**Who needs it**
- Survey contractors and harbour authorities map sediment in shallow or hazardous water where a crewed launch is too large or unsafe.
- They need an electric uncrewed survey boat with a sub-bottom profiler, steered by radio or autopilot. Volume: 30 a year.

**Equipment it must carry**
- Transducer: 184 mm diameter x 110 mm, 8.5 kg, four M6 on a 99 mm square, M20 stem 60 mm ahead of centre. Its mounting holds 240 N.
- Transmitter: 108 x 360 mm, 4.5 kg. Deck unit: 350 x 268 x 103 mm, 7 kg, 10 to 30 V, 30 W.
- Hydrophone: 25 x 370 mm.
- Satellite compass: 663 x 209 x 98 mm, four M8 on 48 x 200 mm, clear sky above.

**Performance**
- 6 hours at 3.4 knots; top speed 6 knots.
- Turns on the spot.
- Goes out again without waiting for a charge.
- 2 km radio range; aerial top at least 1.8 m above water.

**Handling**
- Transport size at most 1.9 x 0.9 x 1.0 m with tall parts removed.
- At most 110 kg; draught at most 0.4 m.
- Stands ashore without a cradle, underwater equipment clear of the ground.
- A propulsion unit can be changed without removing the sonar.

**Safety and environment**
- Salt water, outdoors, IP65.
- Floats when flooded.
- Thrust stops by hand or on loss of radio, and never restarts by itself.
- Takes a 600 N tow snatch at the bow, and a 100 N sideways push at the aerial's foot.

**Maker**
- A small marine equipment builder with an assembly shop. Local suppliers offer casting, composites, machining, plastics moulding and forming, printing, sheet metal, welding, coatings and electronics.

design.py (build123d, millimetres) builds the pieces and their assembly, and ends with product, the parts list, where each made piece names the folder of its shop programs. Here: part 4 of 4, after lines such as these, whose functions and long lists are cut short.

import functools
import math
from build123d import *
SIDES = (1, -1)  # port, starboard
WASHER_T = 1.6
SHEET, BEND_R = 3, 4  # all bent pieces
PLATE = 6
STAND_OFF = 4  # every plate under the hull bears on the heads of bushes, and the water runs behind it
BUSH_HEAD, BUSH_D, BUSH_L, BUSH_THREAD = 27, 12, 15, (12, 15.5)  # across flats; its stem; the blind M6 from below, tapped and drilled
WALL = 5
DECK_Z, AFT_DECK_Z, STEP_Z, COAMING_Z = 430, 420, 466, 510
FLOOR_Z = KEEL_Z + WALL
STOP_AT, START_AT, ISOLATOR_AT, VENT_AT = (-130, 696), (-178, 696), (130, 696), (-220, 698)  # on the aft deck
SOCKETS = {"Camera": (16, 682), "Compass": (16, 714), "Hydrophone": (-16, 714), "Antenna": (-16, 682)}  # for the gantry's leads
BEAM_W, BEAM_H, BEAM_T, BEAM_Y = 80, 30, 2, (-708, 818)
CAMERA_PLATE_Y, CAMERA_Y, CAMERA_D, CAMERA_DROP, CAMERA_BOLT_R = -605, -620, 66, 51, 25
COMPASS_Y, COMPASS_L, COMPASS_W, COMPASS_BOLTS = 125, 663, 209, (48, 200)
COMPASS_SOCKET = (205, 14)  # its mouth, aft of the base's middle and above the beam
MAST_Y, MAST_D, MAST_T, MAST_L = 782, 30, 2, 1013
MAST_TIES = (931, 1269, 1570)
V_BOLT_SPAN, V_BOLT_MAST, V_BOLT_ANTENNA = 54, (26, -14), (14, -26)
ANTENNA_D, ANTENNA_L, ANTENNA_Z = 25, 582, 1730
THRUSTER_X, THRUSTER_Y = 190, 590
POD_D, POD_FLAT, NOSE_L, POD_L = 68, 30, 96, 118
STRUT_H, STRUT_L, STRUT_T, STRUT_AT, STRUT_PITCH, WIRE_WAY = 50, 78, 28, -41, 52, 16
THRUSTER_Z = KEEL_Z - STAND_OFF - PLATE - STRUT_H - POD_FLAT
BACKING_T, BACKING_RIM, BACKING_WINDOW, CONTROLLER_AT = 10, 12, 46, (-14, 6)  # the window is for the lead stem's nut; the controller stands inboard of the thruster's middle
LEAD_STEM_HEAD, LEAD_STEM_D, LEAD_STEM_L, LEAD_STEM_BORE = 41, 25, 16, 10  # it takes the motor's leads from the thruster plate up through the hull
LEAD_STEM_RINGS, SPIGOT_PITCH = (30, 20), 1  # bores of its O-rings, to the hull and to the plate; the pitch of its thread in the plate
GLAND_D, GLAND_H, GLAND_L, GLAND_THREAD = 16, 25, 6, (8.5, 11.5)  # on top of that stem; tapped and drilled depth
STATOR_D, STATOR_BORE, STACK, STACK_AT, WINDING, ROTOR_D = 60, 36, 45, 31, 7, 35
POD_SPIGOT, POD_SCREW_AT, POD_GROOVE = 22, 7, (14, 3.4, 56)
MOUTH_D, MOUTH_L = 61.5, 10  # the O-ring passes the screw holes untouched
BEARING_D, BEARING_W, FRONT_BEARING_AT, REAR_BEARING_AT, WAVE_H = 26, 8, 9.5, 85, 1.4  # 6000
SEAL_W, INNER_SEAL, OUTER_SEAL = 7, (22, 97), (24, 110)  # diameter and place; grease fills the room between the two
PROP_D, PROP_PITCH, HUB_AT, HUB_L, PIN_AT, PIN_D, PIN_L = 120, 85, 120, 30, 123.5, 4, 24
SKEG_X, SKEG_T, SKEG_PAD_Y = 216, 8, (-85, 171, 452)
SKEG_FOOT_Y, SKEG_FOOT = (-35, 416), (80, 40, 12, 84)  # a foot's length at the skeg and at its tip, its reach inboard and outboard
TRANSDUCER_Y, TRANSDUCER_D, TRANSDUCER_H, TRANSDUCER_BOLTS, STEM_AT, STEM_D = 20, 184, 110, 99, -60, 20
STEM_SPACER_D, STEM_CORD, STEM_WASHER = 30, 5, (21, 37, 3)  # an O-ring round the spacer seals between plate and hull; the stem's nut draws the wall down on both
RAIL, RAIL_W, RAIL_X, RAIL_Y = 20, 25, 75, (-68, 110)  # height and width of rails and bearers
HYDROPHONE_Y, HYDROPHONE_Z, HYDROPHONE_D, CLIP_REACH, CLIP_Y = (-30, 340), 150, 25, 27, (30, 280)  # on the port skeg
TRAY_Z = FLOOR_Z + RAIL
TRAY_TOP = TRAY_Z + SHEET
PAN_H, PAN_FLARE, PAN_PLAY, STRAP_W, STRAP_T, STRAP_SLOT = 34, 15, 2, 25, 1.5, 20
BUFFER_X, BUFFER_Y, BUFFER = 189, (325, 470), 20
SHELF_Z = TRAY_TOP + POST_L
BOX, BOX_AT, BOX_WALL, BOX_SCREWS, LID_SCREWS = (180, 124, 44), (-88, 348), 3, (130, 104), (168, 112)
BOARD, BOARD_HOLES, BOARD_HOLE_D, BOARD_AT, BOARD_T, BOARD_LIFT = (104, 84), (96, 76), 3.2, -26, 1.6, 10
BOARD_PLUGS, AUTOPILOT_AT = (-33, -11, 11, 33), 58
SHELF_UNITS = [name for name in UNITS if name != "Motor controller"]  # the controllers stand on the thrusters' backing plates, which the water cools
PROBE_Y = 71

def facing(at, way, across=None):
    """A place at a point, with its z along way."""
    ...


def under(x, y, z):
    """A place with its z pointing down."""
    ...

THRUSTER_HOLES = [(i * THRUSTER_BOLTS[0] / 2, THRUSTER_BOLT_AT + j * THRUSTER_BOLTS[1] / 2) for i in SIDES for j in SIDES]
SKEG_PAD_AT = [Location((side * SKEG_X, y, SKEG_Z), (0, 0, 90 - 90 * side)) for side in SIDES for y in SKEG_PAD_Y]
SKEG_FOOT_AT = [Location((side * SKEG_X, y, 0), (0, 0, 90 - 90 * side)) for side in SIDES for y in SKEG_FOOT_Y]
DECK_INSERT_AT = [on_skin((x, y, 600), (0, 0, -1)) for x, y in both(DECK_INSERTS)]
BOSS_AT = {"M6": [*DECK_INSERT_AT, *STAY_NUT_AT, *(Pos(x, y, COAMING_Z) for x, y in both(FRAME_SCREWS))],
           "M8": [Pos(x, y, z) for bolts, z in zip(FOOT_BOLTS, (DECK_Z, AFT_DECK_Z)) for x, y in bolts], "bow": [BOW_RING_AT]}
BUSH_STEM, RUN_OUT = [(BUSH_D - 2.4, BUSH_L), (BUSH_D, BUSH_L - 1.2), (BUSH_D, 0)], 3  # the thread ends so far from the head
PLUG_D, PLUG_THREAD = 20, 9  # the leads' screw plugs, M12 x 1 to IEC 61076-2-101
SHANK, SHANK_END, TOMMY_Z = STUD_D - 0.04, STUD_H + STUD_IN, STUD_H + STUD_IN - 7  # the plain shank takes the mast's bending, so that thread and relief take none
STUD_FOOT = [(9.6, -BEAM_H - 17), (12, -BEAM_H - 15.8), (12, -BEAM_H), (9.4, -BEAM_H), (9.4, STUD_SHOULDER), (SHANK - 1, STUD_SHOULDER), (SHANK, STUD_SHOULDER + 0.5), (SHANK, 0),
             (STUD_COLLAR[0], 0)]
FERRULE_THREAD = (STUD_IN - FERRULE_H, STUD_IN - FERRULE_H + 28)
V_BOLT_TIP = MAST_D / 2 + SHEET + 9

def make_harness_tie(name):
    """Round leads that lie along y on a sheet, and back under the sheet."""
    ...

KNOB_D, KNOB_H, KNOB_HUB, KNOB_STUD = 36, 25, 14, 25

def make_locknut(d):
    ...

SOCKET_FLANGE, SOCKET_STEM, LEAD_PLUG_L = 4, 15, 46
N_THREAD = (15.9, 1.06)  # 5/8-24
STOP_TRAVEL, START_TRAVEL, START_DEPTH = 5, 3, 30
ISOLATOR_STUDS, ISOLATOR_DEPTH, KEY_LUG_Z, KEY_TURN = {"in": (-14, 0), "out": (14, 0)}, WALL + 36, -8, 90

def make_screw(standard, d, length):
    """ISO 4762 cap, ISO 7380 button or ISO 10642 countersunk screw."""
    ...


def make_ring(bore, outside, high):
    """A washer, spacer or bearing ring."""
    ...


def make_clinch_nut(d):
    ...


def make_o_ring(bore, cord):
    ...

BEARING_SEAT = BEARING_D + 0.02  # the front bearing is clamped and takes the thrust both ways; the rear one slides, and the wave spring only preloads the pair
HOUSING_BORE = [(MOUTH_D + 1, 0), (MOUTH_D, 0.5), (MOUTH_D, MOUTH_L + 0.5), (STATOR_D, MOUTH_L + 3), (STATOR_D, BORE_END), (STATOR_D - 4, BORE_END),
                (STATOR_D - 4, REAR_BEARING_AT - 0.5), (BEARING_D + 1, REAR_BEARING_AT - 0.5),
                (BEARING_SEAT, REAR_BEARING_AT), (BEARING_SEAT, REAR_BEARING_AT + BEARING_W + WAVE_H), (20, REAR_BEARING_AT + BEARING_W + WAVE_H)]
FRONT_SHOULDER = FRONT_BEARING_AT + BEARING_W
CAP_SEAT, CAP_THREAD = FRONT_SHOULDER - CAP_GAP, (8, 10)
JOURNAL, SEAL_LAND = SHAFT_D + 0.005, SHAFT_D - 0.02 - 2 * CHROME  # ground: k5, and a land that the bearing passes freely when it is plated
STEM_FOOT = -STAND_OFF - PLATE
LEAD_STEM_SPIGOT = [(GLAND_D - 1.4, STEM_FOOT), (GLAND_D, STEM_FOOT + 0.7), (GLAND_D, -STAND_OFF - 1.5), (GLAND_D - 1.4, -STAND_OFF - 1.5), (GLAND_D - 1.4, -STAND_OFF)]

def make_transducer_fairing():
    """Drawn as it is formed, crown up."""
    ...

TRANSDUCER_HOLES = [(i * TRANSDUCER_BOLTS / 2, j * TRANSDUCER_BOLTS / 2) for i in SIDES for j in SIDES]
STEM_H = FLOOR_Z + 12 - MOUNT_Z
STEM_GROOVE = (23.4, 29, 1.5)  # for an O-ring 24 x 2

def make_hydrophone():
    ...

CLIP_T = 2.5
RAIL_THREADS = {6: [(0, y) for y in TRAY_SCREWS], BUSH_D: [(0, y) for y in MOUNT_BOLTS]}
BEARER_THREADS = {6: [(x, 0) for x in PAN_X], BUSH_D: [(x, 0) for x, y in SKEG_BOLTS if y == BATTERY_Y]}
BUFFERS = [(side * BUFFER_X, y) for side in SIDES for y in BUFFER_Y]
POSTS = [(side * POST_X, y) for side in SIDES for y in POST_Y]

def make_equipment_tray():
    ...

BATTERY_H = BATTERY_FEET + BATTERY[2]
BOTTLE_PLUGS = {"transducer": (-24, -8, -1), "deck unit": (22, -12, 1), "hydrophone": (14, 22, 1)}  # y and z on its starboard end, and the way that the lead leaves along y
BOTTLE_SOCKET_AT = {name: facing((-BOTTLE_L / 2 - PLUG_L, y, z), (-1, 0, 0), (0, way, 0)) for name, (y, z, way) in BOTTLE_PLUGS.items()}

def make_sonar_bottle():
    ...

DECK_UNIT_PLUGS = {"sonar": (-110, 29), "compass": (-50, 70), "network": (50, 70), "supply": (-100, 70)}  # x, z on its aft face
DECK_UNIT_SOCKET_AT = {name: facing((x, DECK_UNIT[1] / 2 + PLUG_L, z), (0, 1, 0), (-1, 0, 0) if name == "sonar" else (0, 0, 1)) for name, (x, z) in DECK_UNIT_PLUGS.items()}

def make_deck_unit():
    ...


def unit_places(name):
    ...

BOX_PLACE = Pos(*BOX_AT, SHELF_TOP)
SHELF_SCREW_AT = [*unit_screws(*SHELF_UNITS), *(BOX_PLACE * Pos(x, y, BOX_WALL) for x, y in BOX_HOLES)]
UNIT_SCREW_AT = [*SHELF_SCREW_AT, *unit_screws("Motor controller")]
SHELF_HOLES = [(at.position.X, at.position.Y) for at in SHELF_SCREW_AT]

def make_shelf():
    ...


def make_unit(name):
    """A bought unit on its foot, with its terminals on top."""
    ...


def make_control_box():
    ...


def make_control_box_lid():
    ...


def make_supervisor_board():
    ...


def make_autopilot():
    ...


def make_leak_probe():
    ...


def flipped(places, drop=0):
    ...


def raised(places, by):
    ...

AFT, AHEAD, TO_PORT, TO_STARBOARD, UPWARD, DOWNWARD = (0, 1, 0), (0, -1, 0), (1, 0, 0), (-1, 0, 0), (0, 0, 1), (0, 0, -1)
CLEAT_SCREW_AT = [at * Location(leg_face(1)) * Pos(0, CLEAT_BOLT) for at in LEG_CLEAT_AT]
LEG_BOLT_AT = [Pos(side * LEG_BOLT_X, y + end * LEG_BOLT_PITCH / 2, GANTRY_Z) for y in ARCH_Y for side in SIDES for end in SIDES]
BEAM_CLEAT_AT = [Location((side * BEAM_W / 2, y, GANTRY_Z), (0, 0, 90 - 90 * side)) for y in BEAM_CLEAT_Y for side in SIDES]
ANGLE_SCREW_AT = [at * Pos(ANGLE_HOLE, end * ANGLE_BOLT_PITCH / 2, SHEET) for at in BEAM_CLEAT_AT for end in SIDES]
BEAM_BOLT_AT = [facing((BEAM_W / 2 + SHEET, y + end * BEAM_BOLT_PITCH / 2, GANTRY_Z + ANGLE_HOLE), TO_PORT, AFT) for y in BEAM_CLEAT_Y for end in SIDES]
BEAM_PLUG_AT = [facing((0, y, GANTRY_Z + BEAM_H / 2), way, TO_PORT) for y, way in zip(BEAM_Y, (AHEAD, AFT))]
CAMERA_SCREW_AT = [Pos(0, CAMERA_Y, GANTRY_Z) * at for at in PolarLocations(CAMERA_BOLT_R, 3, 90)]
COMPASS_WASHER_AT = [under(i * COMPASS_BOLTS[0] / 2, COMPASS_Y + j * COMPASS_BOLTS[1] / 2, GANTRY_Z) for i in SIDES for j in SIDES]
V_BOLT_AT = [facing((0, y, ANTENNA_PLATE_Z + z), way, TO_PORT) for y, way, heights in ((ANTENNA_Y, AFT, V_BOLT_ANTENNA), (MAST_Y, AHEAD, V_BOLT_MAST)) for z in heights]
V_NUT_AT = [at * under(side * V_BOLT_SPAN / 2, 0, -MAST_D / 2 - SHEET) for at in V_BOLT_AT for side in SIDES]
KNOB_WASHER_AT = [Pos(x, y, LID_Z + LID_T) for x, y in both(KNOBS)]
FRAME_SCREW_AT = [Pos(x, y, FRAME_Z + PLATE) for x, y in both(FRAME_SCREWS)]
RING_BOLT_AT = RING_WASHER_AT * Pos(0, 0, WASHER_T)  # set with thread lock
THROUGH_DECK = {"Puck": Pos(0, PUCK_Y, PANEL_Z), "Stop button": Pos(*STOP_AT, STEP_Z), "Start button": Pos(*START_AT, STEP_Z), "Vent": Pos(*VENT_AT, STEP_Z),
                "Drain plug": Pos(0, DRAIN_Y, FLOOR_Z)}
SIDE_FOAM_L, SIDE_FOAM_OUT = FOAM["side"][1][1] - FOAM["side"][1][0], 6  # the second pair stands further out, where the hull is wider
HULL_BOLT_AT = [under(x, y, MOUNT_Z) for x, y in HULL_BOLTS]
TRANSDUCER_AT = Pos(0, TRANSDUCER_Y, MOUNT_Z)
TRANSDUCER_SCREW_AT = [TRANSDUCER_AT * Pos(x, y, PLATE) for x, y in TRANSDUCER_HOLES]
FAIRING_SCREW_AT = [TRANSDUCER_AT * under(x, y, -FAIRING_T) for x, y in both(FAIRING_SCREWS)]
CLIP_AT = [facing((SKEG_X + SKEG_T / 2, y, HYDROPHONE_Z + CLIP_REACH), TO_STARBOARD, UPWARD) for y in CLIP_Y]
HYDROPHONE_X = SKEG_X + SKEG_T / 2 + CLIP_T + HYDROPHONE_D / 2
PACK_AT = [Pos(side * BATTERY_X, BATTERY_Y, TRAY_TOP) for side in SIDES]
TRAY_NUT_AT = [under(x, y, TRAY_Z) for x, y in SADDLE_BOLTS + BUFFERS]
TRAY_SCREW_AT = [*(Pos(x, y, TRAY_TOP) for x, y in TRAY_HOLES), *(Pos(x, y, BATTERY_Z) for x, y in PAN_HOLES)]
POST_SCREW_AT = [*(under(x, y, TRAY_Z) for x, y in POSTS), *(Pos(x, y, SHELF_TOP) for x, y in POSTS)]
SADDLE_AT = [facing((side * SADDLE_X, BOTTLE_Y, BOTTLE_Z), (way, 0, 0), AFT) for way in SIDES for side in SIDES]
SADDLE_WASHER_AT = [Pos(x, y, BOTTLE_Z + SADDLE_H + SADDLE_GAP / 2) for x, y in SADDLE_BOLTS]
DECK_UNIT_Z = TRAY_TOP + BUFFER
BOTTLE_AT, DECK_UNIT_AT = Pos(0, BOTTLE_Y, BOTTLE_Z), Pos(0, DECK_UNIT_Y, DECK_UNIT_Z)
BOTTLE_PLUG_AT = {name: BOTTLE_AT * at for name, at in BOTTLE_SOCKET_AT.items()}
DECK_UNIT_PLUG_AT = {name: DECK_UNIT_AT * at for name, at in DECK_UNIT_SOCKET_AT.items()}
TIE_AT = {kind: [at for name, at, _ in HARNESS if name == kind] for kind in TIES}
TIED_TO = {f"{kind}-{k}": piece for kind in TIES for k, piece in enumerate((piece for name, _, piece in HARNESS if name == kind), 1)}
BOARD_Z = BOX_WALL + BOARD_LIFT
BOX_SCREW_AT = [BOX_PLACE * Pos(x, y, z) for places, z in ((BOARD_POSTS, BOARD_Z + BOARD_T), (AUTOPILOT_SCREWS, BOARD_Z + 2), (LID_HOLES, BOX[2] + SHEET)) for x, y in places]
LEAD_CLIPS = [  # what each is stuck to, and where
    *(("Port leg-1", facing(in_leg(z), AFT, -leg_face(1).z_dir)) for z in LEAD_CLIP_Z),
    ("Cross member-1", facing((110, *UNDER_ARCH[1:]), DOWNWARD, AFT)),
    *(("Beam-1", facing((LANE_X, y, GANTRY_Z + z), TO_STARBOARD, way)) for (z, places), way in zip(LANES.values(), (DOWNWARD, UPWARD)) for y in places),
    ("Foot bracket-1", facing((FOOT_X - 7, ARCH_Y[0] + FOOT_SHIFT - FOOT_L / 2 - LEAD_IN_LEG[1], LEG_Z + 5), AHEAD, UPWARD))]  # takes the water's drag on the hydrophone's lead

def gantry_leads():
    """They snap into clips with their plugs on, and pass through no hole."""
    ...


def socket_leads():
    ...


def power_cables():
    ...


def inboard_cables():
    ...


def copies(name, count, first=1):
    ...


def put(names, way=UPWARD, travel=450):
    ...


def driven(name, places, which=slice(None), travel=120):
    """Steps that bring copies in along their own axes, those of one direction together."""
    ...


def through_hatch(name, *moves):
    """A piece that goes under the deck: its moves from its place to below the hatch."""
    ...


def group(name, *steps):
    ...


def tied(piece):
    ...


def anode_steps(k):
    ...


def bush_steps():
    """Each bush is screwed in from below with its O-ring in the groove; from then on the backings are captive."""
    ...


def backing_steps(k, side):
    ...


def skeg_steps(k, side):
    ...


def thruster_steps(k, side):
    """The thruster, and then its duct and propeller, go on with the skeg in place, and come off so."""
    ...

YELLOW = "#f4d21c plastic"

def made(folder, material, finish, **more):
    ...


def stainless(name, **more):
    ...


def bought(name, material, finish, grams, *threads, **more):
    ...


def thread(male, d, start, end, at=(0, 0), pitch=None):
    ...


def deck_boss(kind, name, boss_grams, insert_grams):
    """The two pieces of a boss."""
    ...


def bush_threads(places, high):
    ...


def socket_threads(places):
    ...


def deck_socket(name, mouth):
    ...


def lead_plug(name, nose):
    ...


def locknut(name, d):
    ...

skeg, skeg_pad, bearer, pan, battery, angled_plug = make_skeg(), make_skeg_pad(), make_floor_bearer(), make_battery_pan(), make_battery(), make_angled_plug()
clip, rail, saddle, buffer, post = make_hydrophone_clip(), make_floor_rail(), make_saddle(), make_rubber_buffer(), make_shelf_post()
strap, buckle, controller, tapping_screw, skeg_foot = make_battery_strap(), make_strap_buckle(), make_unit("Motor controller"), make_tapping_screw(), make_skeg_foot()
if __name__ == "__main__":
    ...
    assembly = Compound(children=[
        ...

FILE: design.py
        *[at * make_screw(10642, 6, 16) for at in TRANSDUCER_SCREW_AT],  # Transducer screw with thread lock
        TRANSDUCER_AT * Pos(0, STEM_AT, -STEM_GROOVE[2] / 2) * make_o_ring(24, 2),  # Stem O-ring-1
        TRANSDUCER_AT * Pos(0, STEM_AT, PLATE) * make_ring(STEM_D + 0.5, STEM_SPACER_D, STAND_OFF),  # Stem spacer-1
        TRANSDUCER_AT * Pos(0, STEM_AT, PLATE + STAND_OFF / 2) * make_o_ring(STEM_SPACER_D, STEM_CORD),  # Spacer O-ring-1
        Pos(0, TRANSDUCER_Y + STEM_AT, FLOOR_Z) * make_ring(*STEM_WASHER),  # Stem washer-1
        Pos(0, TRANSDUCER_Y + STEM_AT, FLOOR_Z + STEM_WASHER[2]) * make_locknut(STEM_D),  # Stem nut-1
        TRANSDUCER_AT * Rot(0, 180, 0) * make_transducer_fairing(),  # Transducer fairing-1
        *[at * make_ring(4.3, 9, 1) for at in FAIRING_SCREW_AT],  # Fairing spring washer
        *[at * make_screw(7380, 4, 10) for at in raised(FAIRING_SCREW_AT, 1)],  # Fairing screw
        facing((HYDROPHONE_X, HYDROPHONE_Y[0], HYDROPHONE_Z), AFT) * make_hydrophone(),  # Hydrophone-1
        *[at * clip for at in CLIP_AT],  # Hydrophone clip
        *[at * make_screw(7380, 6, 10) for at in flipped(CLIP_AT, CLIP_T)],  # Clip screw with thread lock

        *[Pos(side * RAIL_X, 0, FLOOR_Z) * rail for side in SIDES],  # Floor rail
        *[Pos(0, y, FLOOR_Z) * bearer for y in SKEG_PAD_Y],  # Floor bearer
        Pos(0, 0, TRAY_Z) * make_equipment_tray(),  # Equipment tray-1
        *[at * make_clinch_nut(6) for at in TRAY_NUT_AT],  # Tray nut
        *[at * make_screw(7380, 6, 16) for at in TRAY_SCREW_AT],  # Tray screw with thread lock
        Pos(0, PROBE_Y, TRAY_TOP) * make_leak_probe(),  # Leak probe-1
        under(0, PROBE_Y, TRAY_Z) * make_locknut(12),  # Leak probe nut-1
        *[at * pan for at in PACK_AT],  # Battery pan
        *[at * battery for at in raised(PACK_AT, SHEET)],  # Battery
        *[at * strap for at in PACK_AT],  # Battery strap
        *[at * buckle for at in raised(PACK_AT, SHEET + BATTERY_H + STRAP_T)],  # Strap buckle
        *[at * saddle for at in SADDLE_AT],  # Saddle
        BOTTLE_AT * make_sonar_bottle(),  # Sonar bottle-1
        *[at * make_ring(6.4, 18, WASHER_T) for at in SADDLE_WASHER_AT],  # Saddle washer
        *[at * make_screw(4762, 6, 130) for at in raised(SADDLE_WASHER_AT, WASHER_T)],  # Saddle bolt with thread lock
        *[Pos(x, y, TRAY_TOP) * buffer for x, y in BUFFERS],  # Rubber buffer
        DECK_UNIT_AT * make_deck_unit(),  # Deck unit-1
        *[at * angled_plug for at in (*BOTTLE_PLUG_AT.values(), *DECK_UNIT_PLUG_AT.values())],  # Sonar plug
        *[Pos(x, y, DECK_UNIT_Z + SHEET) * make_screw(7380, 6, 10) for x, y in BUFFERS],  # Buffer screw with thread lock
        *[Pos(x, y, TRAY_TOP) * post for x, y in POSTS],  # Shelf post
        *[at * make_screw(7380, 6, 16) for at in POST_SCREW_AT],  # Post screw with thread lock
        Pos(0, 0, SHELF_Z) * make_shelf(),  # Shelf-1
        *[under(x, y, SHELF_Z) * make_clinch_nut(4) for x, y in SHELF_HOLES],  # Shelf nut
        *[at * make_ring(4.3, 9, 1) for at in UNIT_SCREW_AT],  # Unit spring washer
        *[at * make_screw(7380, 4, 10) for at in raised(UNIT_SCREW_AT, 1)],  # Unit screw
        unit_places("Main fuse")[0] * make_unit("Main fuse"),  # Main fuse-1
        unit_places("Drive fuse")[0] * make_unit("Drive fuse"),  # Drive fuse-1
        unit_places("Service fuse")[0] * make_unit("Service fuse"),  # Service fuse-1
        unit_places("Precharge fuse")[0] * make_unit("Precharge fuse"),  # Precharge fuse-1
        unit_places("Contactor")[0] * make_unit("Contactor"),  # Contactor-1
        unit_places("Bus bar")[0] * make_unit("Bus bar"),  # Bus bar-1
        *[at * controller for at in unit_places("Motor controller")],  # Motor controller
        unit_places("Radio modem")[0] * make_unit("Radio modem"),  # Radio modem-1
        unit_places("Ethernet switch")[0] * make_unit("Ethernet switch"),  # Ethernet switch-1
        unit_places("Control receiver")[0] * make_unit("Control receiver"),  # Control receiver-1
        BOX_PLACE * make_control_box(),  # Control box-1
        BOX_PLACE * Pos(BOARD_AT, 0, BOARD_Z) * make_supervisor_board(),  # Supervisor board-1
        BOX_PLACE * Pos(AUTOPILOT_AT, 0, BOARD_Z) * make_autopilot(),  # Autopilot-1
        BOX_PLACE * Pos(0, 0, BOX[2]) * make_control_box_lid(),  # Control box lid-1
        *[at * tapping_screw for at in BOX_SCREW_AT],  # Box screw
        *[at * make_harness_tie("Power tie") for at in TIE_AT["Power tie"]],  # Power tie
        *[at * make_harness_tie("Lead tie") for at in TIE_AT["Lead tie"]],  # Lead tie
        *[at * make_harness_tie("Signal tie") for at in TIE_AT["Signal tie"]],  # Signal tie
    ])

    SHEET_ALLOY, BAR_ALLOY = "aluminium 5052-H32", "aluminium 6061-T6"
    MOTOR = "frameless brushless motor 60 x 45, 24 V 800 W, 1.9 N m, 4000 rpm, sensorless"
    CAMERA, COMPASS, ANTENNA = "IP67 bullet network camera, PoE 5 W", "satellite compass 663 x 209, 9 to 36 V 4 W", "omnidirectional antenna 2.4 GHz 8 dBi, N socket"
    STOP, RING = "emergency stop button 22 mm, 40 mm head, twist release, 1 NC, IP67", "ring bolt M8 with 50 mm ring"
    ISOLATOR, STRAP = "battery isolator switch 48 V 200 A with removable key, IP67", "webbing strap 25 mm with cam buckle"
    START, CODINGS = "flush push button 22 mm, momentary, 1 NO 5 A, IP67", {"Camera": "M12 D-coded, 4 poles", "Compass": "M12 A-coded, 12 poles", "Hydrophone": "M12 A-coded, 4 poles"}
    large_washer, spring_washer = stainless("large washer ISO7093 M6, 18 x 1.6", grams=2.8), stainless("conical spring washer DIN 6796 M4, 9 x 1", grams=0.4)
    product = {
        "name": "Uncrewed survey boat with sub-bottom profiler",
        "yearly": 30,
        "pieces": {
            "Hull": made("hull", "HDPE", YELLOW),
            **deck_boss("M6", "Deck {} M6", 2.5, 7),
            **deck_boss("M8", "Deck {} M8", 3.5, 11),
            **deck_boss("bow", "Bow {}", 20, 70),
            "Blanking washer": large_washer,
            "Blanking screw": stainless("ISO7380 M6x12"),
            "Ring washer": stainless("washer 8.4 x 22 x 1.6", grams=4.1),
            "Ring bolt": stainless(RING, grams=24, threads=[thread(True, 8, 0, -20)]),
            "Bow ring": stainless(RING, grams=31),
            "Puck": bought("satellite receiver puck for the autopilot, 5 V, IP67, M16 stem", "ASA", "black plastic", 70, thread(True, 16, 0, -WALL - 9, pitch=1.5)),
            "Puck nut": locknut("locknut M16 x 1.5", 16),
            **{f"{name} socket": deck_socket(coding, thread(False, 12, SOCKET_FLANGE, SOCKET_FLANGE - PLUG_THREAD, pitch=1)) for name, coding in CODINGS.items()},
            **{f"{name} plug": lead_plug(coding, thread(True, 12, 0, 0.5 - PLUG_THREAD, pitch=1)) for name, coding in CODINGS.items()},
            "Antenna socket": deck_socket("N, 50 ohm", thread(True, N_THREAD[0], SOCKET_FLANGE, SOCKET_FLANGE + PLUG_THREAD, pitch=N_THREAD[1])),
            "Antenna plug": lead_plug("N, 50 ohm", thread(False, N_THREAD[0], 0, PLUG_THREAD + 0.5, pitch=N_THREAD[1])),
            "Socket nut": locknut("locknut M16 x 1.5", 16),
            "Stop button": bought(STOP, "PA6", "black plastic", 40, thread(True, 22, 0, -WALL - 20)),
            "Stop button head": bought(STOP, "PA6", "red plastic", 14),
            "Stop button nut": locknut("locknut M22 x 1.5", 22),
            "Start button": bought(START, "stainless steel 316", "stainless steel", 29, thread(True, 22, 0, -16)),
            "Start button cap": bought(START, "PA6", "green plastic", 1),
            "Start button nut": locknut("locknut M22 x 1.5", 22),
            "Isolator": bought(ISOLATOR, "PA6", "black plastic", 130, thread(True, 22, 0, 14)),
            "Isolator key": bought(ISOLATOR, "PA6", "red plastic", 8),
            "Isolator nut": locknut("sealing locknut M22 x 1.5", 22),
            "Vent": bought("membrane vent M12 x 1.5, IP68", "PA6", "black plastic", 4, thread(True, 12, 0, -WALL - 7, pitch=1.5)),
            "Vent nut": locknut("locknut M12 x 1.5", 12),
            "Drain plug": bought("hull drain with plug and seal, M20 x 1.5", "PA6", "black plastic", 12, thread(True, 20, 0, -WALL - 9)),
            "Drain plug nut": locknut("locknut M20 x 1.5", 20),
            "Bow foam": made("bow_foam", "foam", "white foam"),
            "Shoulder foam": made("shoulder_foam", "foam", "white foam"),
            "Side foam": made("side_foam", "foam", "white foam"),
            "Stern foam": made("stern_foam", "foam", "white foam"),
            "Frame gasket": made("frame_gasket", "foam", "black foam"),  # closed-cell EPDM
            "Frame spacer": stainless("spacer sleeve 6.4 x 12 x 5.5", grams=3.5),
            "Hatch frame": made("hatch_frame", SHEET_ALLOY, "#f4d21c paint"),
            "Knob nut": stainless("CLINCH M6"),
            "Frame screw with thread lock": stainless("ISO10642 M6x25"),
            "Lid seal": made("lid_seal", "foam", "black foam"),  # closed-cell EPDM
            "Seal spacer": stainless("spacer sleeve 12.5 x 16 x 7", grams=4.4),
            "Knob retainer": bought("nylon retaining washer M6, 11 x 1", "PA6", "white plastic", 0.1),
            "Hatch lid": made("hatch_lid", "ASA", YELLOW),
            "Knob washer": large_washer,
            "Hatch knob": bought("star knob 36, stainless stud M6x25", "PA6-GF30", "black plastic", 24, thread(True, 6, 0, -KNOB_STUD)),
            "Port leg": made("port_leg", SHEET_ALLOY, "black paint"),
            "Starboard leg": made("starboard_leg", SHEET_ALLOY, "black paint"),
            "Leg cleat": made("leg_cleat", SHEET_ALLOY, "black paint"),
            "Cleat nut": stainless("CLINCH M5"),
            "Cleat screw with thread lock": stainless("ISO7380 M5x10"),
            "Deck washer": stainless("ISO7089 M6"),
            "Deck screw with thread lock": stainless("ISO7380 M6x16"),
            "Foot bracket": made("foot_bracket", BAR_ALLOY, "black paint"),
            "Foot pad": made("foot_pad", "HDPE", YELLOW),
            "Pad sleeve": stainless("spacer sleeve 8.4 x 18 x 10", grams=16),
            "Front foot bolt with thread lock": stainless("ISO4762 M8x45"),
            "Aft foot bolt with thread lock": stainless("ISO4762 M8x55"),
            "Cross member": made("cross_member", SHEET_ALLOY, "black paint"),
            "Leg bolt": stainless("ISO7380 M6x16"),
            "Leg nut": stainless("ISO7040 M6"),
            "Beam": made("beam", "aluminium 6063-T6", "black paint"),
            "Beam plug": bought("ribbed end plug for tube 80 x 30 x 2", "LDPE", "black plastic", 11),
            "Mast block": made("mast_block", BAR_ALLOY, "aluminium"),
            "Beam sleeve": stainless("spacer sleeve 5.3 x 8 x 78", grams=18),
            "Beam cleat": made("beam_cleat", "aluminium 6063-T6", "black paint"),
            "Beam bolt": stainless("ISO4762 M5x95"),
            "Beam nut": stainless("ISO7040 M5"),
            "Angle screw": stainless("ISO7380 M5x14"),
            "Angle nut": stainless("ISO7040 M5"),
            "Camera plate": made("camera_plate", SHEET_ALLOY, "black paint"),
            "Camera": bought(CAMERA, "aluminium A380", "white paint", 400, *(thread(False, 3, 0, -8, tuple(at.position)[:2]) for at in PolarLocations(CAMERA_BOLT_R, 3, 90))),
            "Camera window": bought(CAMERA, "PC", "black plastic", 12),
            "Camera shade": bought(CAMERA, "ASA", "black plastic", 4),
            "Camera screw with thread lock": stainless("ISO10642 M3x10"),
            "Compass base": bought(COMPASS, "ASA", "black plastic", 1500,
                                   *(thread(False, 8, 0, 18, (i * COMPASS_BOLTS[0] / 2, j * COMPASS_BOLTS[1] / 2)) for i in SIDES for j in SIDES),
                                   {"male": False, "d": 12, "pitch": 1, "from": [0, *COMPASS_SOCKET], "to": [0, COMPASS_SOCKET[0] - PLUG_THREAD, COMPASS_SOCKET[1]]}),
            "Compass radome": bought(COMPASS, "ASA", "white plastic", 600),
            "Compass sleeve": stainless("spacer sleeve 8.4 x 12 x 28", grams=13),
            "Compass spring washer": stainless("conical spring washer DIN 6796 M8, 18 x 2", grams=3.1),
            "Compass bolt": stainless("ISO7380 M8x45"),
            "Mast stud": made("mast_stud", "stainless steel 316", "stainless steel",
                              threads=[thread(True, 12, STUD_FOOT[0][1], -BEAM_H), thread(True, 16, SHANK_END + 4, SHANK_END + 24)]),
            "Stud washer": stainless("large washer ISO7093 M12, 37 x 3", grams=22),
            "Stud nut with thread lock": stainless("ISO4032 M12"),
            "Mast ferrule": made("mast_ferrule", BAR_ALLOY, "black anodised", threads=[thread(False, 16, *FERRULE_THREAD)]),
            "Mast lock screw": stainless("set screw with nylon tip M5 x 6", grams=0.5, threads=[thread(True, 5, 1.2, 6)]),
            "Mast tube": made("mast_tube", "aluminium 6063-T6", "black anodised"),
            "Mast cap": made("mast_cap", BAR_ALLOY, "#f4d21c paint"),
            "Cable tie": bought("cable tie 7.6 x 200, nylon, 540 N", "PA6", "black plastic", 2, flexible=True),
            "Lead clip": bought("self-adhesive cable clip for 6 mm, base 14 x 16", "PA6", "black plastic", 1),
            "Antenna plate": made("antenna_plate", SHEET_ALLOY, "white paint"),
            "V-bolt": stainless("V-bolt pole clamp M5 x 54, for poles to 32 mm", grams=16,
                                threads=[thread(True, 5, -V_BOLT_TIP, -10, (side * V_BOLT_SPAN / 2, 0)) for side in SIDES]),
            "V-bolt nut": stainless("ISO7040 M5"),
            "Antenna": bought(ANTENNA, "glass fibre", "white plastic", 190),
            "Antenna sleeve": bought(ANTENNA, BAR_ALLOY, "aluminium", 120),
            "Antenna tip": bought(ANTENNA, "ASA", "light grey plastic", 8),
            "Pod housing": made("pod_housing", BAR_ALLOY, "black anodised"),
            "Pod nose": made("pod_nose", BAR_ALLOY, "black anodised"),
            "Pod O-ring": {"bought": "ORING 55x2.5"},
            "Pod screw with thread lock": stainless("ISO10642 M4x12"),
            "Motor stator": bought(MOTOR, "silicon steel", "steel", 610),
            "Motor winding": bought(MOTOR, "copper", "copper", 52),
            "Motor rotor": bought(MOTOR, "steel with neodymium magnets", "nickel", 270),
            "Propeller shaft": made("propeller_shaft", "stainless steel 316", "stainless steel"),
            "Bearing inner ring": {"bought": "BEARING 6000-2RS"},
            "Bearing outer ring": {"bought": "BEARING 6000-2RS"},
            "Bearing cap": made("bearing_cap", SHEET_ALLOY, "aluminium"),
            "Cap screw with thread lock": stainless("ISO7380 M3x10"),
            "End washer": stainless("thick washer DIN 7349 M5, 15 x 2", grams=2.4),
            "End screw with thread lock": stainless("ISO7380 M5x10"),
            "Wave washer": bought("wave spring washer for bearing 6000, 25.6 x 21.4 x 0.3, 40 N", "spring steel", "bright steel", 0.365, flexible=True),
            "Inner shaft seal": bought("rotary shaft seal 10 x 22 x 7, type A, FKM, stainless spring", "rubber FKM", "brown rubber", 4.6),
            "Seal grease": bought("waterproof marine grease", "grease", "blue plastic", 1.6),
            "Shaft seal": bought("rotary shaft seal 10 x 24 x 7, type A, FKM, stainless spring", "rubber FKM", "brown rubber", 5.4),
            "Drive pin": stainless("ISO2338 4x24"),
            "Port propeller": made("port_propeller", "PA12", "black plastic"),
            "Starboard propeller": made("starboard_propeller", "PA12", "black plastic"),
            "Propeller washer": stainless("ISO7089 M8"),
            "Propeller nut": stainless("ISO7040 M8"),
            "Strut": made("strut", BAR_ALLOY, "black anodised"),
            "Strut O-ring": {"bought": "ORING 18x2"},
            "Strut screw O-ring": {"bought": "ORING 7x2"},
            "Strut screw with thread lock": stainless("ISO10642 M6x70"),
            "Duct": made("duct", "PA12", "black plastic"),
            "Duct washer": stainless("large washer ISO7093 M5, 15 x 1", grams=1.2),
            "Duct spring washer": stainless("conical spring washer DIN 6796 M5, 11 x 1.2", grams=0.7),
            "Duct screw with thread lock": stainless("ISO7380 M5x16"),
            "Thruster plate": made("thruster_plate", SHEET_ALLOY, "black anodised", threads=[thread(False, GLAND_D, 0, -PLATE, (0, STRUT_AT), SPIGOT_PITCH)]),
            "Lead stem": made("lead_stem", BAR_ALLOY, "black anodised",
                              threads=[thread(True, GLAND_D, STEM_FOOT, LEAD_STEM_SPIGOT[2][1], pitch=SPIGOT_PITCH), thread(True, LEAD_STEM_D, LEAD_STEM_L, RUN_OUT)]),
            "Lead stem O-ring": {"bought": "ORING 30x2.5"},
            "Spigot O-ring": {"bought": "ORING 20x2.5"},
            "Lead stem nut": locknut("locknut M25 x 1.5", LEAD_STEM_D),
            "Motor gland": bought("cable gland M16 x 1.5 with O-ring and insert for 3 x 3.5 mm, IP68 5 bar", "PA6", "black plastic", 7, thread(True, GLAND_D, 0, -GLAND_L, pitch=1.5)),
            "Backing plate": made("backing_plate", BAR_ALLOY, "aluminium", threads=bush_threads(THRUSTER_HOLES, BACKING_T)),
            "Hull bush": made("hull_bush", BAR_ALLOY, "black anodised", threads=[thread(True, BUSH_D, BUSH_L, RUN_OUT)]),
            "Bush O-ring": {"bought": "ORING 16x2.5"},
            "Hull bolt with thread lock": stainless("ISO7380 M6x16"),
            "Skeg": made("skeg", SHEET_ALLOY, "black anodised"),
            "Skeg pad": made("skeg_pad", SHEET_ALLOY, "black anodised"),
            "Skeg foot": made("skeg_foot", SHEET_ALLOY, "black anodised"),
            "Skeg washer": stainless("ISO7089 M6"),
            "Skeg screw with thread lock": stainless("ISO7380 M6x20"),
            "Anode": bought("sacrificial zinc button anode 46 x 12 for M6", "zinc", "zinc", 72),
            "Anode screw": stainless("ISO7380 M6x16"),
            "Transducer": bought("sub-bottom profiler transducer 2 to 18 kHz, 1 kW pulse, potted, M20 stem", "polyurethane", "dark grey rubber", 8500,
                                 thread(True, STEM_D, 0, STEM_H, (0, STEM_AT)), *(thread(False, 6, 0, -14, at) for at in TRANSDUCER_HOLES)),
            "Transducer plate": made("transducer_plate", SHEET_ALLOY, "black anodised"),
            "Transducer screw with thread lock": stainless("ISO10642 M6x16"),
            "Stem O-ring": {"bought": "ORING 24x2"},
            "Stem spacer": stainless("spacer washer 20.5 x 30 x 4", grams=12),
            "Spacer O-ring": {"bought": "ORING 30x5"},
            "Stem washer": stainless("ISO7089 M20"),
            "Stem nut": locknut("locknut M20 x 1.5", STEM_D),
            "Transducer fairing": made("transducer_fairing", "ASA", YELLOW),
            "Fairing spring washer": spring_washer,
            "Fairing screw": stainless("ISO7380 M4x10"),
            "Hydrophone": bought("seven-element hydrophone with preamplifier, potted", "polyurethane", "dark grey rubber", 350),
            "Hydrophone clip": stainless("P-clip 25 mm, band 16 wide, rubber-lined, M6", grams=18),
            "Clip screw with thread lock": stainless("ISO7380 M6x10"),
            "Floor rail": made("floor_rail", BAR_ALLOY, "aluminium", threads=bush_threads(RAIL_THREADS[BUSH_D], RAIL)),
            "Floor bearer": made("floor_bearer", BAR_ALLOY, "aluminium", threads=bush_threads(BEARER_THREADS[BUSH_D], RAIL)),
            "Equipment tray": made("equipment_tray", SHEET_ALLOY, "aluminium"),
            "Tray nut": stainless("CLINCH M6"),
            "Tray screw with thread lock": stainless("ISO7380 M6x16"),
            "Leak probe": bought("bilge water probe M12 x 1.5, 5 V 10 mA, open collector", "PA6", "blue plastic", 10, thread(True, 12, 0, -14, pitch=1.5)),
            "Leak probe nut": locknut("locknut M12 x 1.5", 12),
            "Battery pan": made("battery_pan", SHEET_ALLOY, "aluminium"),
            "Battery": bought("lithium-ion battery pack 25.2 V 50 Ah, 80 A, for use in parallel, with protection and thermistor, keyed sockets", "ABS", "dark grey plastic", 7500),
            "Battery strap": bought(STRAP, "fabric", "orange fabric", 22),
            "Strap buckle": bought(STRAP, "zinc", "zinc", 35),
            "Saddle": made("saddle", "HDPE", "black plastic"),
            "Sonar bottle": bought("profiler transmitter and digitiser module, sealed", BAR_ALLOY, "dark grey paint", 4500, *socket_threads(BOTTLE_SOCKET_AT)),
            "Saddle washer": large_washer,
            "Saddle bolt with thread lock": stainless("ISO4762 M6x130"),
            "Rubber buffer": bought("rubber buffer mount 20 x 20 M6, stud 12 mm and tapped hole", "rubber NR", "black rubber", 18, thread(True, 6, 0, -12),
                                    thread(False, 6, BUFFER, BUFFER - 9)),
            "Deck unit": bought("profiler deck unit 350 x 268 x 103, 10 to 30 V 30 W, IP66", BAR_ALLOY, "blue paint", 7000, *socket_threads(DECK_UNIT_SOCKET_AT)),
            "Sonar plug": lead_plug("M12, angled, coded to its socket", thread(True, 12, 0, 0.5 - PLUG_THREAD, pitch=1)),
            "Buffer screw with thread lock": stainless("ISO7380 M6x10"),
            "Shelf post": made("shelf_post", BAR_ALLOY, "aluminium"),
            "Post screw with thread lock": stainless("ISO7380 M6x16"),
            "Shelf": made("shelf", SHEET_ALLOY, "aluminium"),
            "Shelf nut": stainless("CLINCH M4"),
            "Unit spring washer": spring_washer,
            "Unit screw": stainless("ISO7380 M4x10"),
            "Main fuse": bought("two bolt-down fuses 80 A 32 V in covered two-way holder", "PA6", "black plastic", 110),
            "Drive fuse": bought("two bolt-down fuses 50 A 32 V in covered two-way holder", "PA6", "black plastic", 110),
            "Service fuse": bought("blade fuse 7.5 A 32 V in covered holder", "PA6", "black plastic", 20),
            "Precharge fuse": bought("blade fuse 2 A 32 V in covered holder", "PA6", "black plastic", 20),
            "Contactor": bought("sealed contactor 200 A, coil 24 V 0.25 A", "PA6", "black plastic", 380),
            "Bus bar": bought("covered negative bus bar 250 A, 4 studs", "PA6", "black plastic", 120),
            "Motor controller": bought("potted reversing brushless motor controller 24 V, 40 A, 80 A peak", BAR_ALLOY, "blue paint", 220),
            "Radio modem": bought("Ethernet radio modem 2.4 GHz, 9 to 30 V 8 W", BAR_ALLOY, "light grey paint", 280),
            "Ethernet switch": bought("Ethernet switch, 4 ports, one PoE, 9 to 36 V 8 W", BAR_ALLOY, "dark grey paint", 130),
            "Control receiver": bought("remote control receiver 868 MHz, 5 V", "ABS", "black plastic", 20),
            "Control box": made("control_box", "PA12", "light grey plastic"),
            "Supervisor board": made("supervisor_board", "FR4", "green"),
            "Autopilot": bought("autopilot with inertial sensors, 5 V 2.5 W", "ABS", "orange plastic", 75),
            "Control box lid": made("control_box_lid", "acrylic", "clear"),
            "Box screw": stainless("TAPPING 2.9x9.5"),
            "Power tie": bought("cable tie 4.8 x 200, nylon, 220 N", "PA6", "black plastic", 0.6, flexible=True),
            "Lead tie": bought("cable tie 3.6 x 140, nylon, 180 N", "PA6", "black plastic", 0.3, flexible=True),
            "Signal tie": bought("cable tie 2.5 x 100, nylon, 80 N", "PA6", "black plastic", 0.1, flexible=True),
        },
        "bodies": {
            "hull": ["Hull-1"],  # with the knobs, which unscrew by hand, and the bow ring, which swings in its eye
            **{f"{side} rotor": [f"{side.capitalize()} propeller-1",
                                 *(f"{name}-{k + 1}" for name in ("Propeller shaft", "Motor rotor", "End washer", "End screw with thread lock", "Drive pin", "Propeller washer", "Propeller nut")),
                                 *copies("Bearing inner ring", 2, 2 * k + 1)]
               for k, side in enumerate(("port", "starboard"))},
            "stop head": ["Stop button head-1"],
            "start cap": ["Start button cap-1"],
            "key": ["Isolator key-1"],
        },

        "joins": [
            *(["Hull-1", boss, "weld"] for boss in (*copies("Deck boss M6", len(BOSS_AT["M6"])), *copies("Deck boss M8", len(BOSS_AT["M8"])), "Bow boss-1")),  # by spinning
            *([pad, f"Skeg-{k // len(SKEG_PAD_Y) + 1}", "weld"] for k, pad in enumerate(copies("Skeg pad", len(SKEG_PAD_AT)))),  # a 4 mm fillet along each side
            *([foot, f"Skeg-{k // len(SKEG_FOOT_Y) + 1}", "weld"] for k, foot in enumerate(copies("Skeg foot", len(SKEG_FOOT_AT)))),  # the same, on top of the foot
            *([piece, "Hatch lid-1", "glue"] for piece in ("Lid seal-1", *copies("Seal spacer", len(KNOB_WASHER_AT)))),  # MS polymer
            *([f"Knob retainer-{k}", f"Hatch knob-{k}", "press"] for k in range(1, len(KNOB_WASHER_AT) + 1)),
            *([f"Cleat nut-{k}", f"Leg cleat-{k}", "press"] for k in range(1, 5)),
            *([nut, "Hatch frame-1", "press"] for nut in copies("Knob nut", len(KNOB_WASHER_AT))),
            *([nut, "Equipment tray-1", "press"] for nut in copies("Tray nut", len(TRAY_NUT_AT))),
            *([nut, "Shelf-1", "press"] for nut in copies("Shelf nut", len(SHELF_HOLES))),  # these four kinds are clinched: the sheet flows into their groove
            *([plug, "Beam-1", "press"] for plug in copies("Beam plug", 2)),
            ["Mast ferrule-1", "Mast tube-1", "glue"], ["Mast cap-1", "Mast tube-1", "glue"], ["Mast block-1", "Beam-1", "glue"],  # epoxy
            *([f"Lead clip-{k}", piece, "glue"] for k, (piece, _) in enumerate(LEAD_CLIPS, 1)),
            *([band, "Mast tube-1", "tie"] for band in copies("Cable tie", len(MAST_TIES))),
            *([band, piece, "tie"] for band, piece in TIED_TO.items()),
            *([foam, "Hull-1", "weld"]  # polyethylene foam, wedged in and tacked with hot air
              for foam in (*copies("Bow foam", 2), *copies("Shoulder foam", 2), *copies("Side foam", 4), "Stern foam-1")),
            *([bolt, pole, "clamp"] for bolt, pole in zip(copies("V-bolt", 4), ["Antenna sleeve-1"] * 2 + ["Mast tube-1"] * 2)),
            *([band, "Hydrophone-1", "clamp"] for band in copies("Hydrophone clip", 2)),
            *([f"Battery strap-{k}", f"Battery pan-{k}", "tie"] for k in (1, 2)),  # threaded through its slots and drawn tight by the buckle
            *(join for k in (1, 2) for join in (
                [f"Motor stator-{k}", f"Pod housing-{k}", "glue"], [f"Motor rotor-{k}", f"Propeller shaft-{k}", "glue"],
                *([f"{seal}-{k}", f"Pod housing-{k}", "press"] for seal in ("Inner shaft seal", "Shaft seal")),
                *([ring, f"Propeller shaft-{k}", "press"] for ring in copies("Bearing inner ring", 2, 2 * k - 1)))),
        ],
        "joints": [
            {"name": "port propeller", "type": "hinge", "on": "hull", "moves": "port rotor", "at": [THRUSTER_X, THRUSTER_Y + HUB_AT, THRUSTER_Z], "axis": list(AFT)},
            {"name": "starboard propeller", "type": "hinge", "on": "hull", "moves": "starboard rotor", "at": [-THRUSTER_X, THRUSTER_Y + HUB_AT, THRUSTER_Z], "axis": list(AHEAD)},
            {"name": "stop", "type": "slide", "on": "hull", "moves": "stop head", "at": [*STOP_AT, STEP_Z + 30], "axis": list(DOWNWARD), "range": [0, STOP_TRAVEL],
             "holds_by": ["Stop button-1", "Stop button head-1"]},
            {"name": "start", "type": "slide", "on": "hull", "moves": "start cap", "at": [*START_AT, STEP_Z], "axis": list(DOWNWARD), "range": [0, START_TRAVEL],
             "holds_by": ["Start button-1", "Start button cap-1"]},
            {"name": "main switch", "type": "hinge", "on": "hull", "moves": "key", "at": [*ISOLATOR_AT, STEP_Z], "axis": list(UPWARD), "range": [0, KEY_TURN],
             "holds_by": ["Isolator-1", "Isolator key-1"]},
        ],
        # Direct drives, commutated without sensors: no gearing, encoder or brake. Reverse thrust stops the boat.
        "drives": [{"joint": f"{side} propeller", "by": [f"Motor stator-{k}", f"Motor rotor-{k}"], "rated": 1.9, "peak": 3.8, "speed": 24000, "brake": False}
                   for k, side in enumerate(("port", "starboard"), 1)],
        "balances": True,  # it floats; ashore it stands level on its skegs, the ducts 37 and the transducer 80 mm off the ground
        "tolerances": {
            "Propeller shaft": {"general": "ISO 2768-mK", "datums": [[0, 6, FRONT_SHOULDER], [0, JOURNAL / 2, FRONT_SHOULDER - 4]], "features": [
                *({"at": [0, JOURNAL / 2, z], "size": "js5", "position": 0.02, "ra": 0.4} for z in (FRONT_SHOULDER - 4, REAR_BEARING_AT + 4)),
                {"at": [0, 6, REAR_BEARING_AT], "place": 0.05},
                {"at": [0, SEAL_LAND / 2, OUTER_SEAL[1]], "size": "h7", "ra": 0.4}]},
            "Pod nose": {"general": "ISO 2768-mK", "datums": [[POD_D / 2 - 1, 0, 0], [STATOR_D / 2 - 0.03, 0, POD_SPIGOT - 3]], "features": [
                {"at": [STATOR_D / 2 - 0.03, 0, POD_SPIGOT - 3], "size": "h8"}, {"at": [MOUTH_D / 2 - 0.05, 0, MOUTH_L / 2], "size": "h9", "position": 0.04},
                {"at": [POD_GROOVE[2] / 2, 0, POD_GROOVE[0] + 1], "size": "h9", "ra": 1.6},
                {"at": [BEARING_SEAT / 2, 0, FRONT_SHOULDER - 4], "size": "H7", "position": 0.03, "ra": 0.8},
                {"at": [BEARING_D / 2 - 1.5, 0, FRONT_BEARING_AT], "place": 0.03}, {"at": [BEARING_D / 2 + 3, 0, CAP_SEAT], "place": 0.03}]},
            "Pod housing": {"general": "ISO 2768-mK", "datums": [[POD_D / 2 - 1, 0, 0], [STATOR_D / 2, 0, POD_SPIGOT]], "features": [
                {"at": [STATOR_D / 2, 0, POD_SPIGOT], "size": "H8", "ra": 0.8}, {"at": [MOUTH_D / 2, 0, MOUTH_L / 2], "size": "H9", "position": 0.04},
                {"at": [BEARING_SEAT / 2, 0, REAR_BEARING_AT + 4], "size": "H7", "position": 0.03}, {"at": [BEARING_D / 2 - 1.5, 0, HOUSING_BORE[-1][1]], "place": 0.05},
                *({"at": [d / 2, 0, z + SEAL_W / 2], "size": "H8", "position": 0.08, "ra": 1.6} for d, z in (INNER_SEAL, OUTER_SEAL))]}},
        "carries": [{"on": ["Transducer plate-1"], "newtons": 240}],
        # Drive rail, 25.2 V, 80 A at rated power and 157 A for the seconds of a peak: two packs in parallel (16 mm2 and an 80 A fuse each; they are charged ashore), isolator,
        #   contactor (25 mm2), a 50 A fuse for each drive, then 16 mm2 to each controller and back by the 250 A bus bar. A fault in one drive opens its own fuse only.
        #   Each controller feeds its motor by three plugged 4 mm2 leads, through the gland on its lead stem, and takes its command from the autopilot.
        # Service rail, 25.2 V, 3 A: from the isolator, ahead of contactor and drive fuses, through the 7.5 A service fuse to the supervisor board, which fuses it again for
        #   the deck unit (1.3 A, with the bottle), the compass (0.16 A), the modem (0.4 A), the Ethernet switch (0.4 A, with the camera over PoE) and the stop loop (0.3 A).
        # 5 V, 0.7 A: from the board's converter to the autopilot, and from there to the puck and the control receiver; through a resetting fuse to the leak probe.
        # Stop: the stop button, then the start button with the board's self-holding relay across it, feed the contactor's coil (0.25 A). A stop drops the relay, so that
        #   freeing the button starts nothing; the board reports it and the autopilot disarms. The coil's return is the board's transistor, on only while the heartbeat lasts.
        # Precharge: after the start button the board fills the controllers through 33 ohms and the 2 A fuse, and closes the contactor at nine tenths of the packs' volts.
        #   The same lead shows it a welded contact.
        # Heading: the compass sends on one serial port to the autopilot and on another to the deck unit; the three leads part at its deck socket.
        # Sonar: deck unit to bottle, bottle to transducer and hydrophone; data by Ethernet to the switch, the modem and the antenna.
        # Inside the hull no lead hangs free for more than 450 mm between its ties.
        # Each sheathed lead holds all the cores of its unit, feed and return, and is drawn as one, on the shelf and at the controllers without its plugs and lugs
        "cables": gantry_leads() + socket_leads() + power_cables() + inboard_cables(),
        "order": [  # the leads have no steps of their own: each is laid as its units go in
            {"put": ["Hull-1"]},
            *(put([f"{name.format(part)}-{k}" for part in ("boss", "insert")], at.z_axis.direction, 60)
              for name, places in zip(("Deck {} M6", "Deck {} M8", "Bow {}"), BOSS_AT.values()) for k, at in enumerate(places, 1)),
            *(step for name in ("Blanking washer", "Blanking screw") for step in driven(name, DECK_INSERT_AT)),
            put("Ring washer-1", RING_BOLT_AT.z_axis.direction, 60), put(["Ring bolt-1", "Bow ring-1"], RING_BOLT_AT.z_axis.direction, 60),
            put(["Puck-1", "Vent-1", *(f"{name} socket-1" for name in SOCKETS)], UPWARD, 80), put(["Stop button-1", "Stop button head-1"], UPWARD, 80),
            put(["Start button-1", "Start button cap-1"], UPWARD, 80),
            *(through_hatch(nut, (0, 0, -60), (0, -400, 0)) for nut in copies("Socket nut", len(SOCKETS))),
            through_hatch("Puck nut-1", (0, 0, -60), (0, 400, 0)),
            *(through_hatch(f"{name} nut-1", (0, 0, -60), (-THROUGH_DECK[name].position.X, -400, 0)) for name in ("Stop button", "Start button", "Vent")),
            through_hatch("Isolator-1", (0, 0, -60), (0, -400, 0)), put("Isolator nut-1", UPWARD, 80),
            {**put("Isolator key-1", UPWARD, 80), "turn": {"at": [*ISOLATOR_AT, STEP_Z], "axis": list(UPWARD), "angle": KEY_TURN}},
            through_hatch("Drain plug-1", (0, 0, 50), (0, -400, 0)), put("Drain plug nut-1", DOWNWARD, 60),
            *(through_hatch(f"Bow foam-{k}", (0, 0, 0.5), (0, 280, 0), (-150 * side, 0, 0)) for k, side in enumerate(SIDES, 1)),
            through_hatch("Floor bearer-1", (0, 0, 5), (0, 150, 0)), put(copies("Floor bearer", 2, 2) + copies("Floor rail", 2)),
            *backing_steps(0, "port"), *backing_steps(1, "starboard"), *bush_steps(),
            *(step for steps in (skeg_steps, thruster_steps) for k, side in enumerate(("port", "starboard")) for step in steps(k, side)),
            through_hatch("Stern foam-1", (0, 0, 36), (0, -450, 0)),
            *(through_hatch(f"Shoulder foam-{k}", (-300 * side, 0, 0), (0, 200, 0)) for k, side in enumerate(SIDES, 1)),
            *(through_hatch(f"Side foam-{k + 2}", (-SIDE_FOAM_OUT * side, 0, 0), (0, -SIDE_FOAM_L, 0), (-200 * side, 0, 0)) for k, side in enumerate(SIDES, 1)),
            *(through_hatch(f"Side foam-{k}", (-200 * side, 0, 0)) for k, side in enumerate(SIDES, 1)),
            group("transducer", {"put": ["Transducer-1"]}, put("Stem O-ring-1", UPWARD, 40), put("Transducer plate-1", UPWARD, 40),
                  put(copies("Transducer screw with thread lock", 4), UPWARD, 40), put("Stem spacer-1", UPWARD, 40), put("Spacer O-ring-1", UPWARD, 40), *anode_steps(4)),
            put("@transducer", DOWNWARD, 200), *driven("Hull bolt with thread lock", HULL_BOLT_AT, slice(8, None), 200), put("Stem washer-1"), put("Stem nut-1"),
            put("Transducer fairing-1", DOWNWARD, 200), *driven("Fairing spring washer", FAIRING_SCREW_AT, travel=200), *driven("Fairing screw", FAIRING_SCREW_AT, travel=200),
            group("hydrophone", {"put": ["Hydrophone-1"]}, put("Hydrophone clip-1", AHEAD, 160), put("Hydrophone clip-2", AFT, 80)),
            put("@hydrophone", TO_PORT, 200), put(copies("Clip screw with thread lock", 2), TO_PORT, 200),
            group("tray", {"put": ["Equipment tray-1"]}, *driven("Tray nut", TRAY_NUT_AT), put(copies("Shelf post", 4), UPWARD, 20),
                  *driven("Post screw with thread lock", POST_SCREW_AT, slice(4)),
                  put(copies("Rubber buffer", 4), UPWARD, 160), put("Leak probe-1", UPWARD, 160), put("Leak probe nut-1", DOWNWARD, 40), tied("Equipment tray-1")),
            put("@tray"), put(copies("Battery pan", 2)), *driven("Tray screw with thread lock", TRAY_SCREW_AT, travel=450),
            put(copies("Saddle", 2)), put("Sonar bottle-1"), put(copies("Saddle", 2, 3)), put(copies("Saddle washer", 4)), put(copies("Saddle bolt with thread lock", 4)),
            through_hatch("Deck unit-1", (0, 0, 125), (0, -80, 0)), put(copies("Buffer screw with thread lock", 4)),
            *(through_hatch(plug, (-PLUG_THREAD - 1, 0, 0), (0, 0, 100), (100, 100, 0)) for plug in copies("Sonar plug", len(BOTTLE_PLUGS))),
            *(through_hatch(plug, (0, PLUG_THREAD + 1, 0), (0, 0, 100), (0, -150, 0)) for plug in copies("Sonar plug", len(DECK_UNIT_PLUGS), len(BOTTLE_PLUGS) + 1)),
            group("shelf", {"put": ["Shelf-1"]}, put(copies("Shelf nut", len(SHELF_HOLES)), DOWNWARD, 20),
                  put(["Control box-1", *(f"{name}-1" for name in SHELF_UNITS)], UPWARD, 100),
                  *driven("Unit spring washer", SHELF_SCREW_AT), *driven("Unit screw", SHELF_SCREW_AT),
                  put(["Supervisor board-1", "Autopilot-1"], UPWARD, 100), *driven("Box screw", BOX_SCREW_AT, slice(6)), put("Control box lid-1", UPWARD, 100),
                  *driven("Box screw", BOX_SCREW_AT, slice(6, None))),
            put("@shelf"), *driven("Post screw with thread lock", POST_SCREW_AT, slice(4, None), 450), tied("Shelf-1"), tied("Control box-1"),
            group("frame", {"put": ["Hatch frame-1"]}, put(copies("Knob nut", len(KNOB_WASHER_AT)), DOWNWARD, 20)),
            put("Frame gasket-1"), put(copies("Frame spacer", len(FRAME_SCREW_AT))), put("@frame"), *driven("Frame screw with thread lock", FRAME_SCREW_AT),
            *(group(f"stay {k + 1}", {"put": [f"Leg cleat-{k + 1}"]}, *driven("Cleat nut", flipped(CLEAT_SCREW_AT), slice(k, k + 1), 60)) for k in range(4)),
            group("camera", {"put": ["Camera plate-1"]}, put(["Camera-1", "Camera window-1", "Camera shade-1"], DOWNWARD, 20),
                  *driven("Camera screw with thread lock", CAMERA_SCREW_AT)),
            group("gantry", {"put": ["Beam-1"]}, put("Mast block-1", AFT, 80), *driven("Beam plug", BEAM_PLUG_AT),
                  put(copies("Beam sleeve", len(BEAM_BOLT_AT)), TO_PORT, 100), put(copies("Beam cleat", len(BEAM_CLEAT_AT)), UPWARD, 50),
                  put(copies("Beam bolt", len(BEAM_BOLT_AT)), TO_PORT, 130), put(copies("Beam nut", len(BEAM_BOLT_AT)), TO_STARBOARD, 40),
                  put(copies("Cross member", 2), DOWNWARD, 40), put("@camera", DOWNWARD, 40),
                  *driven("Angle screw", ANGLE_SCREW_AT), *driven("Angle nut", flipped(ANGLE_SCREW_AT)),
                  put(copies("Port leg", 2) + copies("Starboard leg", 2), DOWNWARD, 60), *driven("Leg bolt", LEG_BOLT_AT), *driven("Leg nut", flipped(LEG_BOLT_AT), travel=30),
                  *(put(f"@stay {k + 1}", at.z_axis.direction * -1, 30) for k, at in enumerate(CLEAT_SCREW_AT)), *driven("Cleat screw with thread lock", CLEAT_SCREW_AT),
                  *driven("Lead clip", [at for _, at in LEAD_CLIPS], slice(-1), 30),
                  put(["Compass base-1", "Compass radome-1"], UPWARD, 40),
                  *(step for name in ("Compass sleeve", "Compass spring washer", "Compass bolt") for step in driven(name, COMPASS_WASHER_AT)),
                  put("Mast stud-1", UPWARD, 120), put("Stud washer-1", DOWNWARD, 40), put("Stud nut with thread lock-1", DOWNWARD, 40)),
            put(copies("Foot pad", 2), UPWARD, 200), put(copies("Pad sleeve", 4), UPWARD, 200),
            put("@gantry"), put(copies("Foot bracket", 4)), put(copies("Front foot bolt with thread lock", 4) + copies("Aft foot bolt with thread lock", 4)),
            *({"put": copies(name, 2, first), "path": [[0, 0, 40], [0, way * 200, 0], [0, 0, 400]]}
              for name in ("Deck washer", "Deck screw with thread lock") for first, way in ((1, -1), (3, 1))),
            put(f"Lead clip-{len(LEAD_CLIPS)}", AHEAD, 20), put([f"{name} plug-1" for name in SOCKETS], UPWARD, 40), put("Compass plug-2", AFT, 30),
            group("mast", {"put": ["Mast tube-1"]}, put("Mast ferrule-1", DOWNWARD, 80), put("Mast cap-1", UPWARD, 60)),
            put("@mast", UPWARD, 80), put("Mast lock screw-1", AFT, 20),
            group("antenna", {"put": ["Antenna plate-1"]}, put(["Antenna sleeve-1", "Antenna-1", "Antenna tip-1"], AFT, 40), *driven("V-bolt", V_BOLT_AT, slice(2)),
                  *driven("V-bolt nut", V_NUT_AT, slice(4))),
            put("@antenna", AFT, 60), *driven("V-bolt", V_BOLT_AT, slice(2, None)), *driven("V-bolt nut", V_NUT_AT, slice(4, None)),
            {"put": copies("Cable tie", len(MAST_TIES)), "in_place": "tied"},
            # As on every outing, the packs go in beside the beam, and the lid slides in under the front arch.
            *({"put": [f"Battery-{k}"], "path": [[0, 0, 300], [500 * side, 0, 0]]} for k, side in enumerate(SIDES, 1)),
            {"put": copies("Battery strap", 2), "in_place": "threaded"},
            *({"put": [f"Strap buckle-{k}"], "path": [[0, 0, 200], [500 * side, 0, 0]]} for k, side in enumerate(SIDES, 1)),
            group("lid", {"put": ["Hatch lid-1"]}, put("Lid seal-1", DOWNWARD, 20), put(copies("Seal spacer", len(KNOB_WASHER_AT)), DOWNWARD, 20),
                  *driven("Knob washer", KNOB_WASHER_AT), *driven("Hatch knob", KNOB_WASHER_AT), put(copies("Knob retainer", len(KNOB_WASHER_AT)), DOWNWARD, 40)),
            {"put": ["@lid"], "path": [[0, 0, 25], [0, -1500, 0]]},
        ],
        "show": [
            {"move": {"port propeller": 1080, "starboard propeller": 1080}, "seconds": 2.5, "steady": True},
            {"move": {"port propeller": 1800, "starboard propeller": 360}, "seconds": 1.5, "steady": True},
            {"move": {"port propeller": 2880, "starboard propeller": 1440}, "seconds": 2, "steady": True},
        ],
        "spec": {"grams": 85000, "size": [1680, 795, 2312], "volts": 25.2, "watts": 415, "run_hours": 6, "ip": 65, "use": "outdoor, wet",
                 "loads": [*({"joint": f"{side} propeller", "newton_metres": 3.8} for side in ("port", "starboard")),
                           {"on": "Pod nose-1", "newtons": 200, "way": list(AHEAD)},  # thrust at rest
                           {"on": "Ring bolt-1", "newtons": 600, "way": list(AHEAD)},  # a snatch of the tow line
                           {"on": "Mast tube-1", "newtons": 100, "way": list(TO_PORT), "at": [0, MAST_Y, ANTENNA_Z]}]},  # a hand on the mast
    }
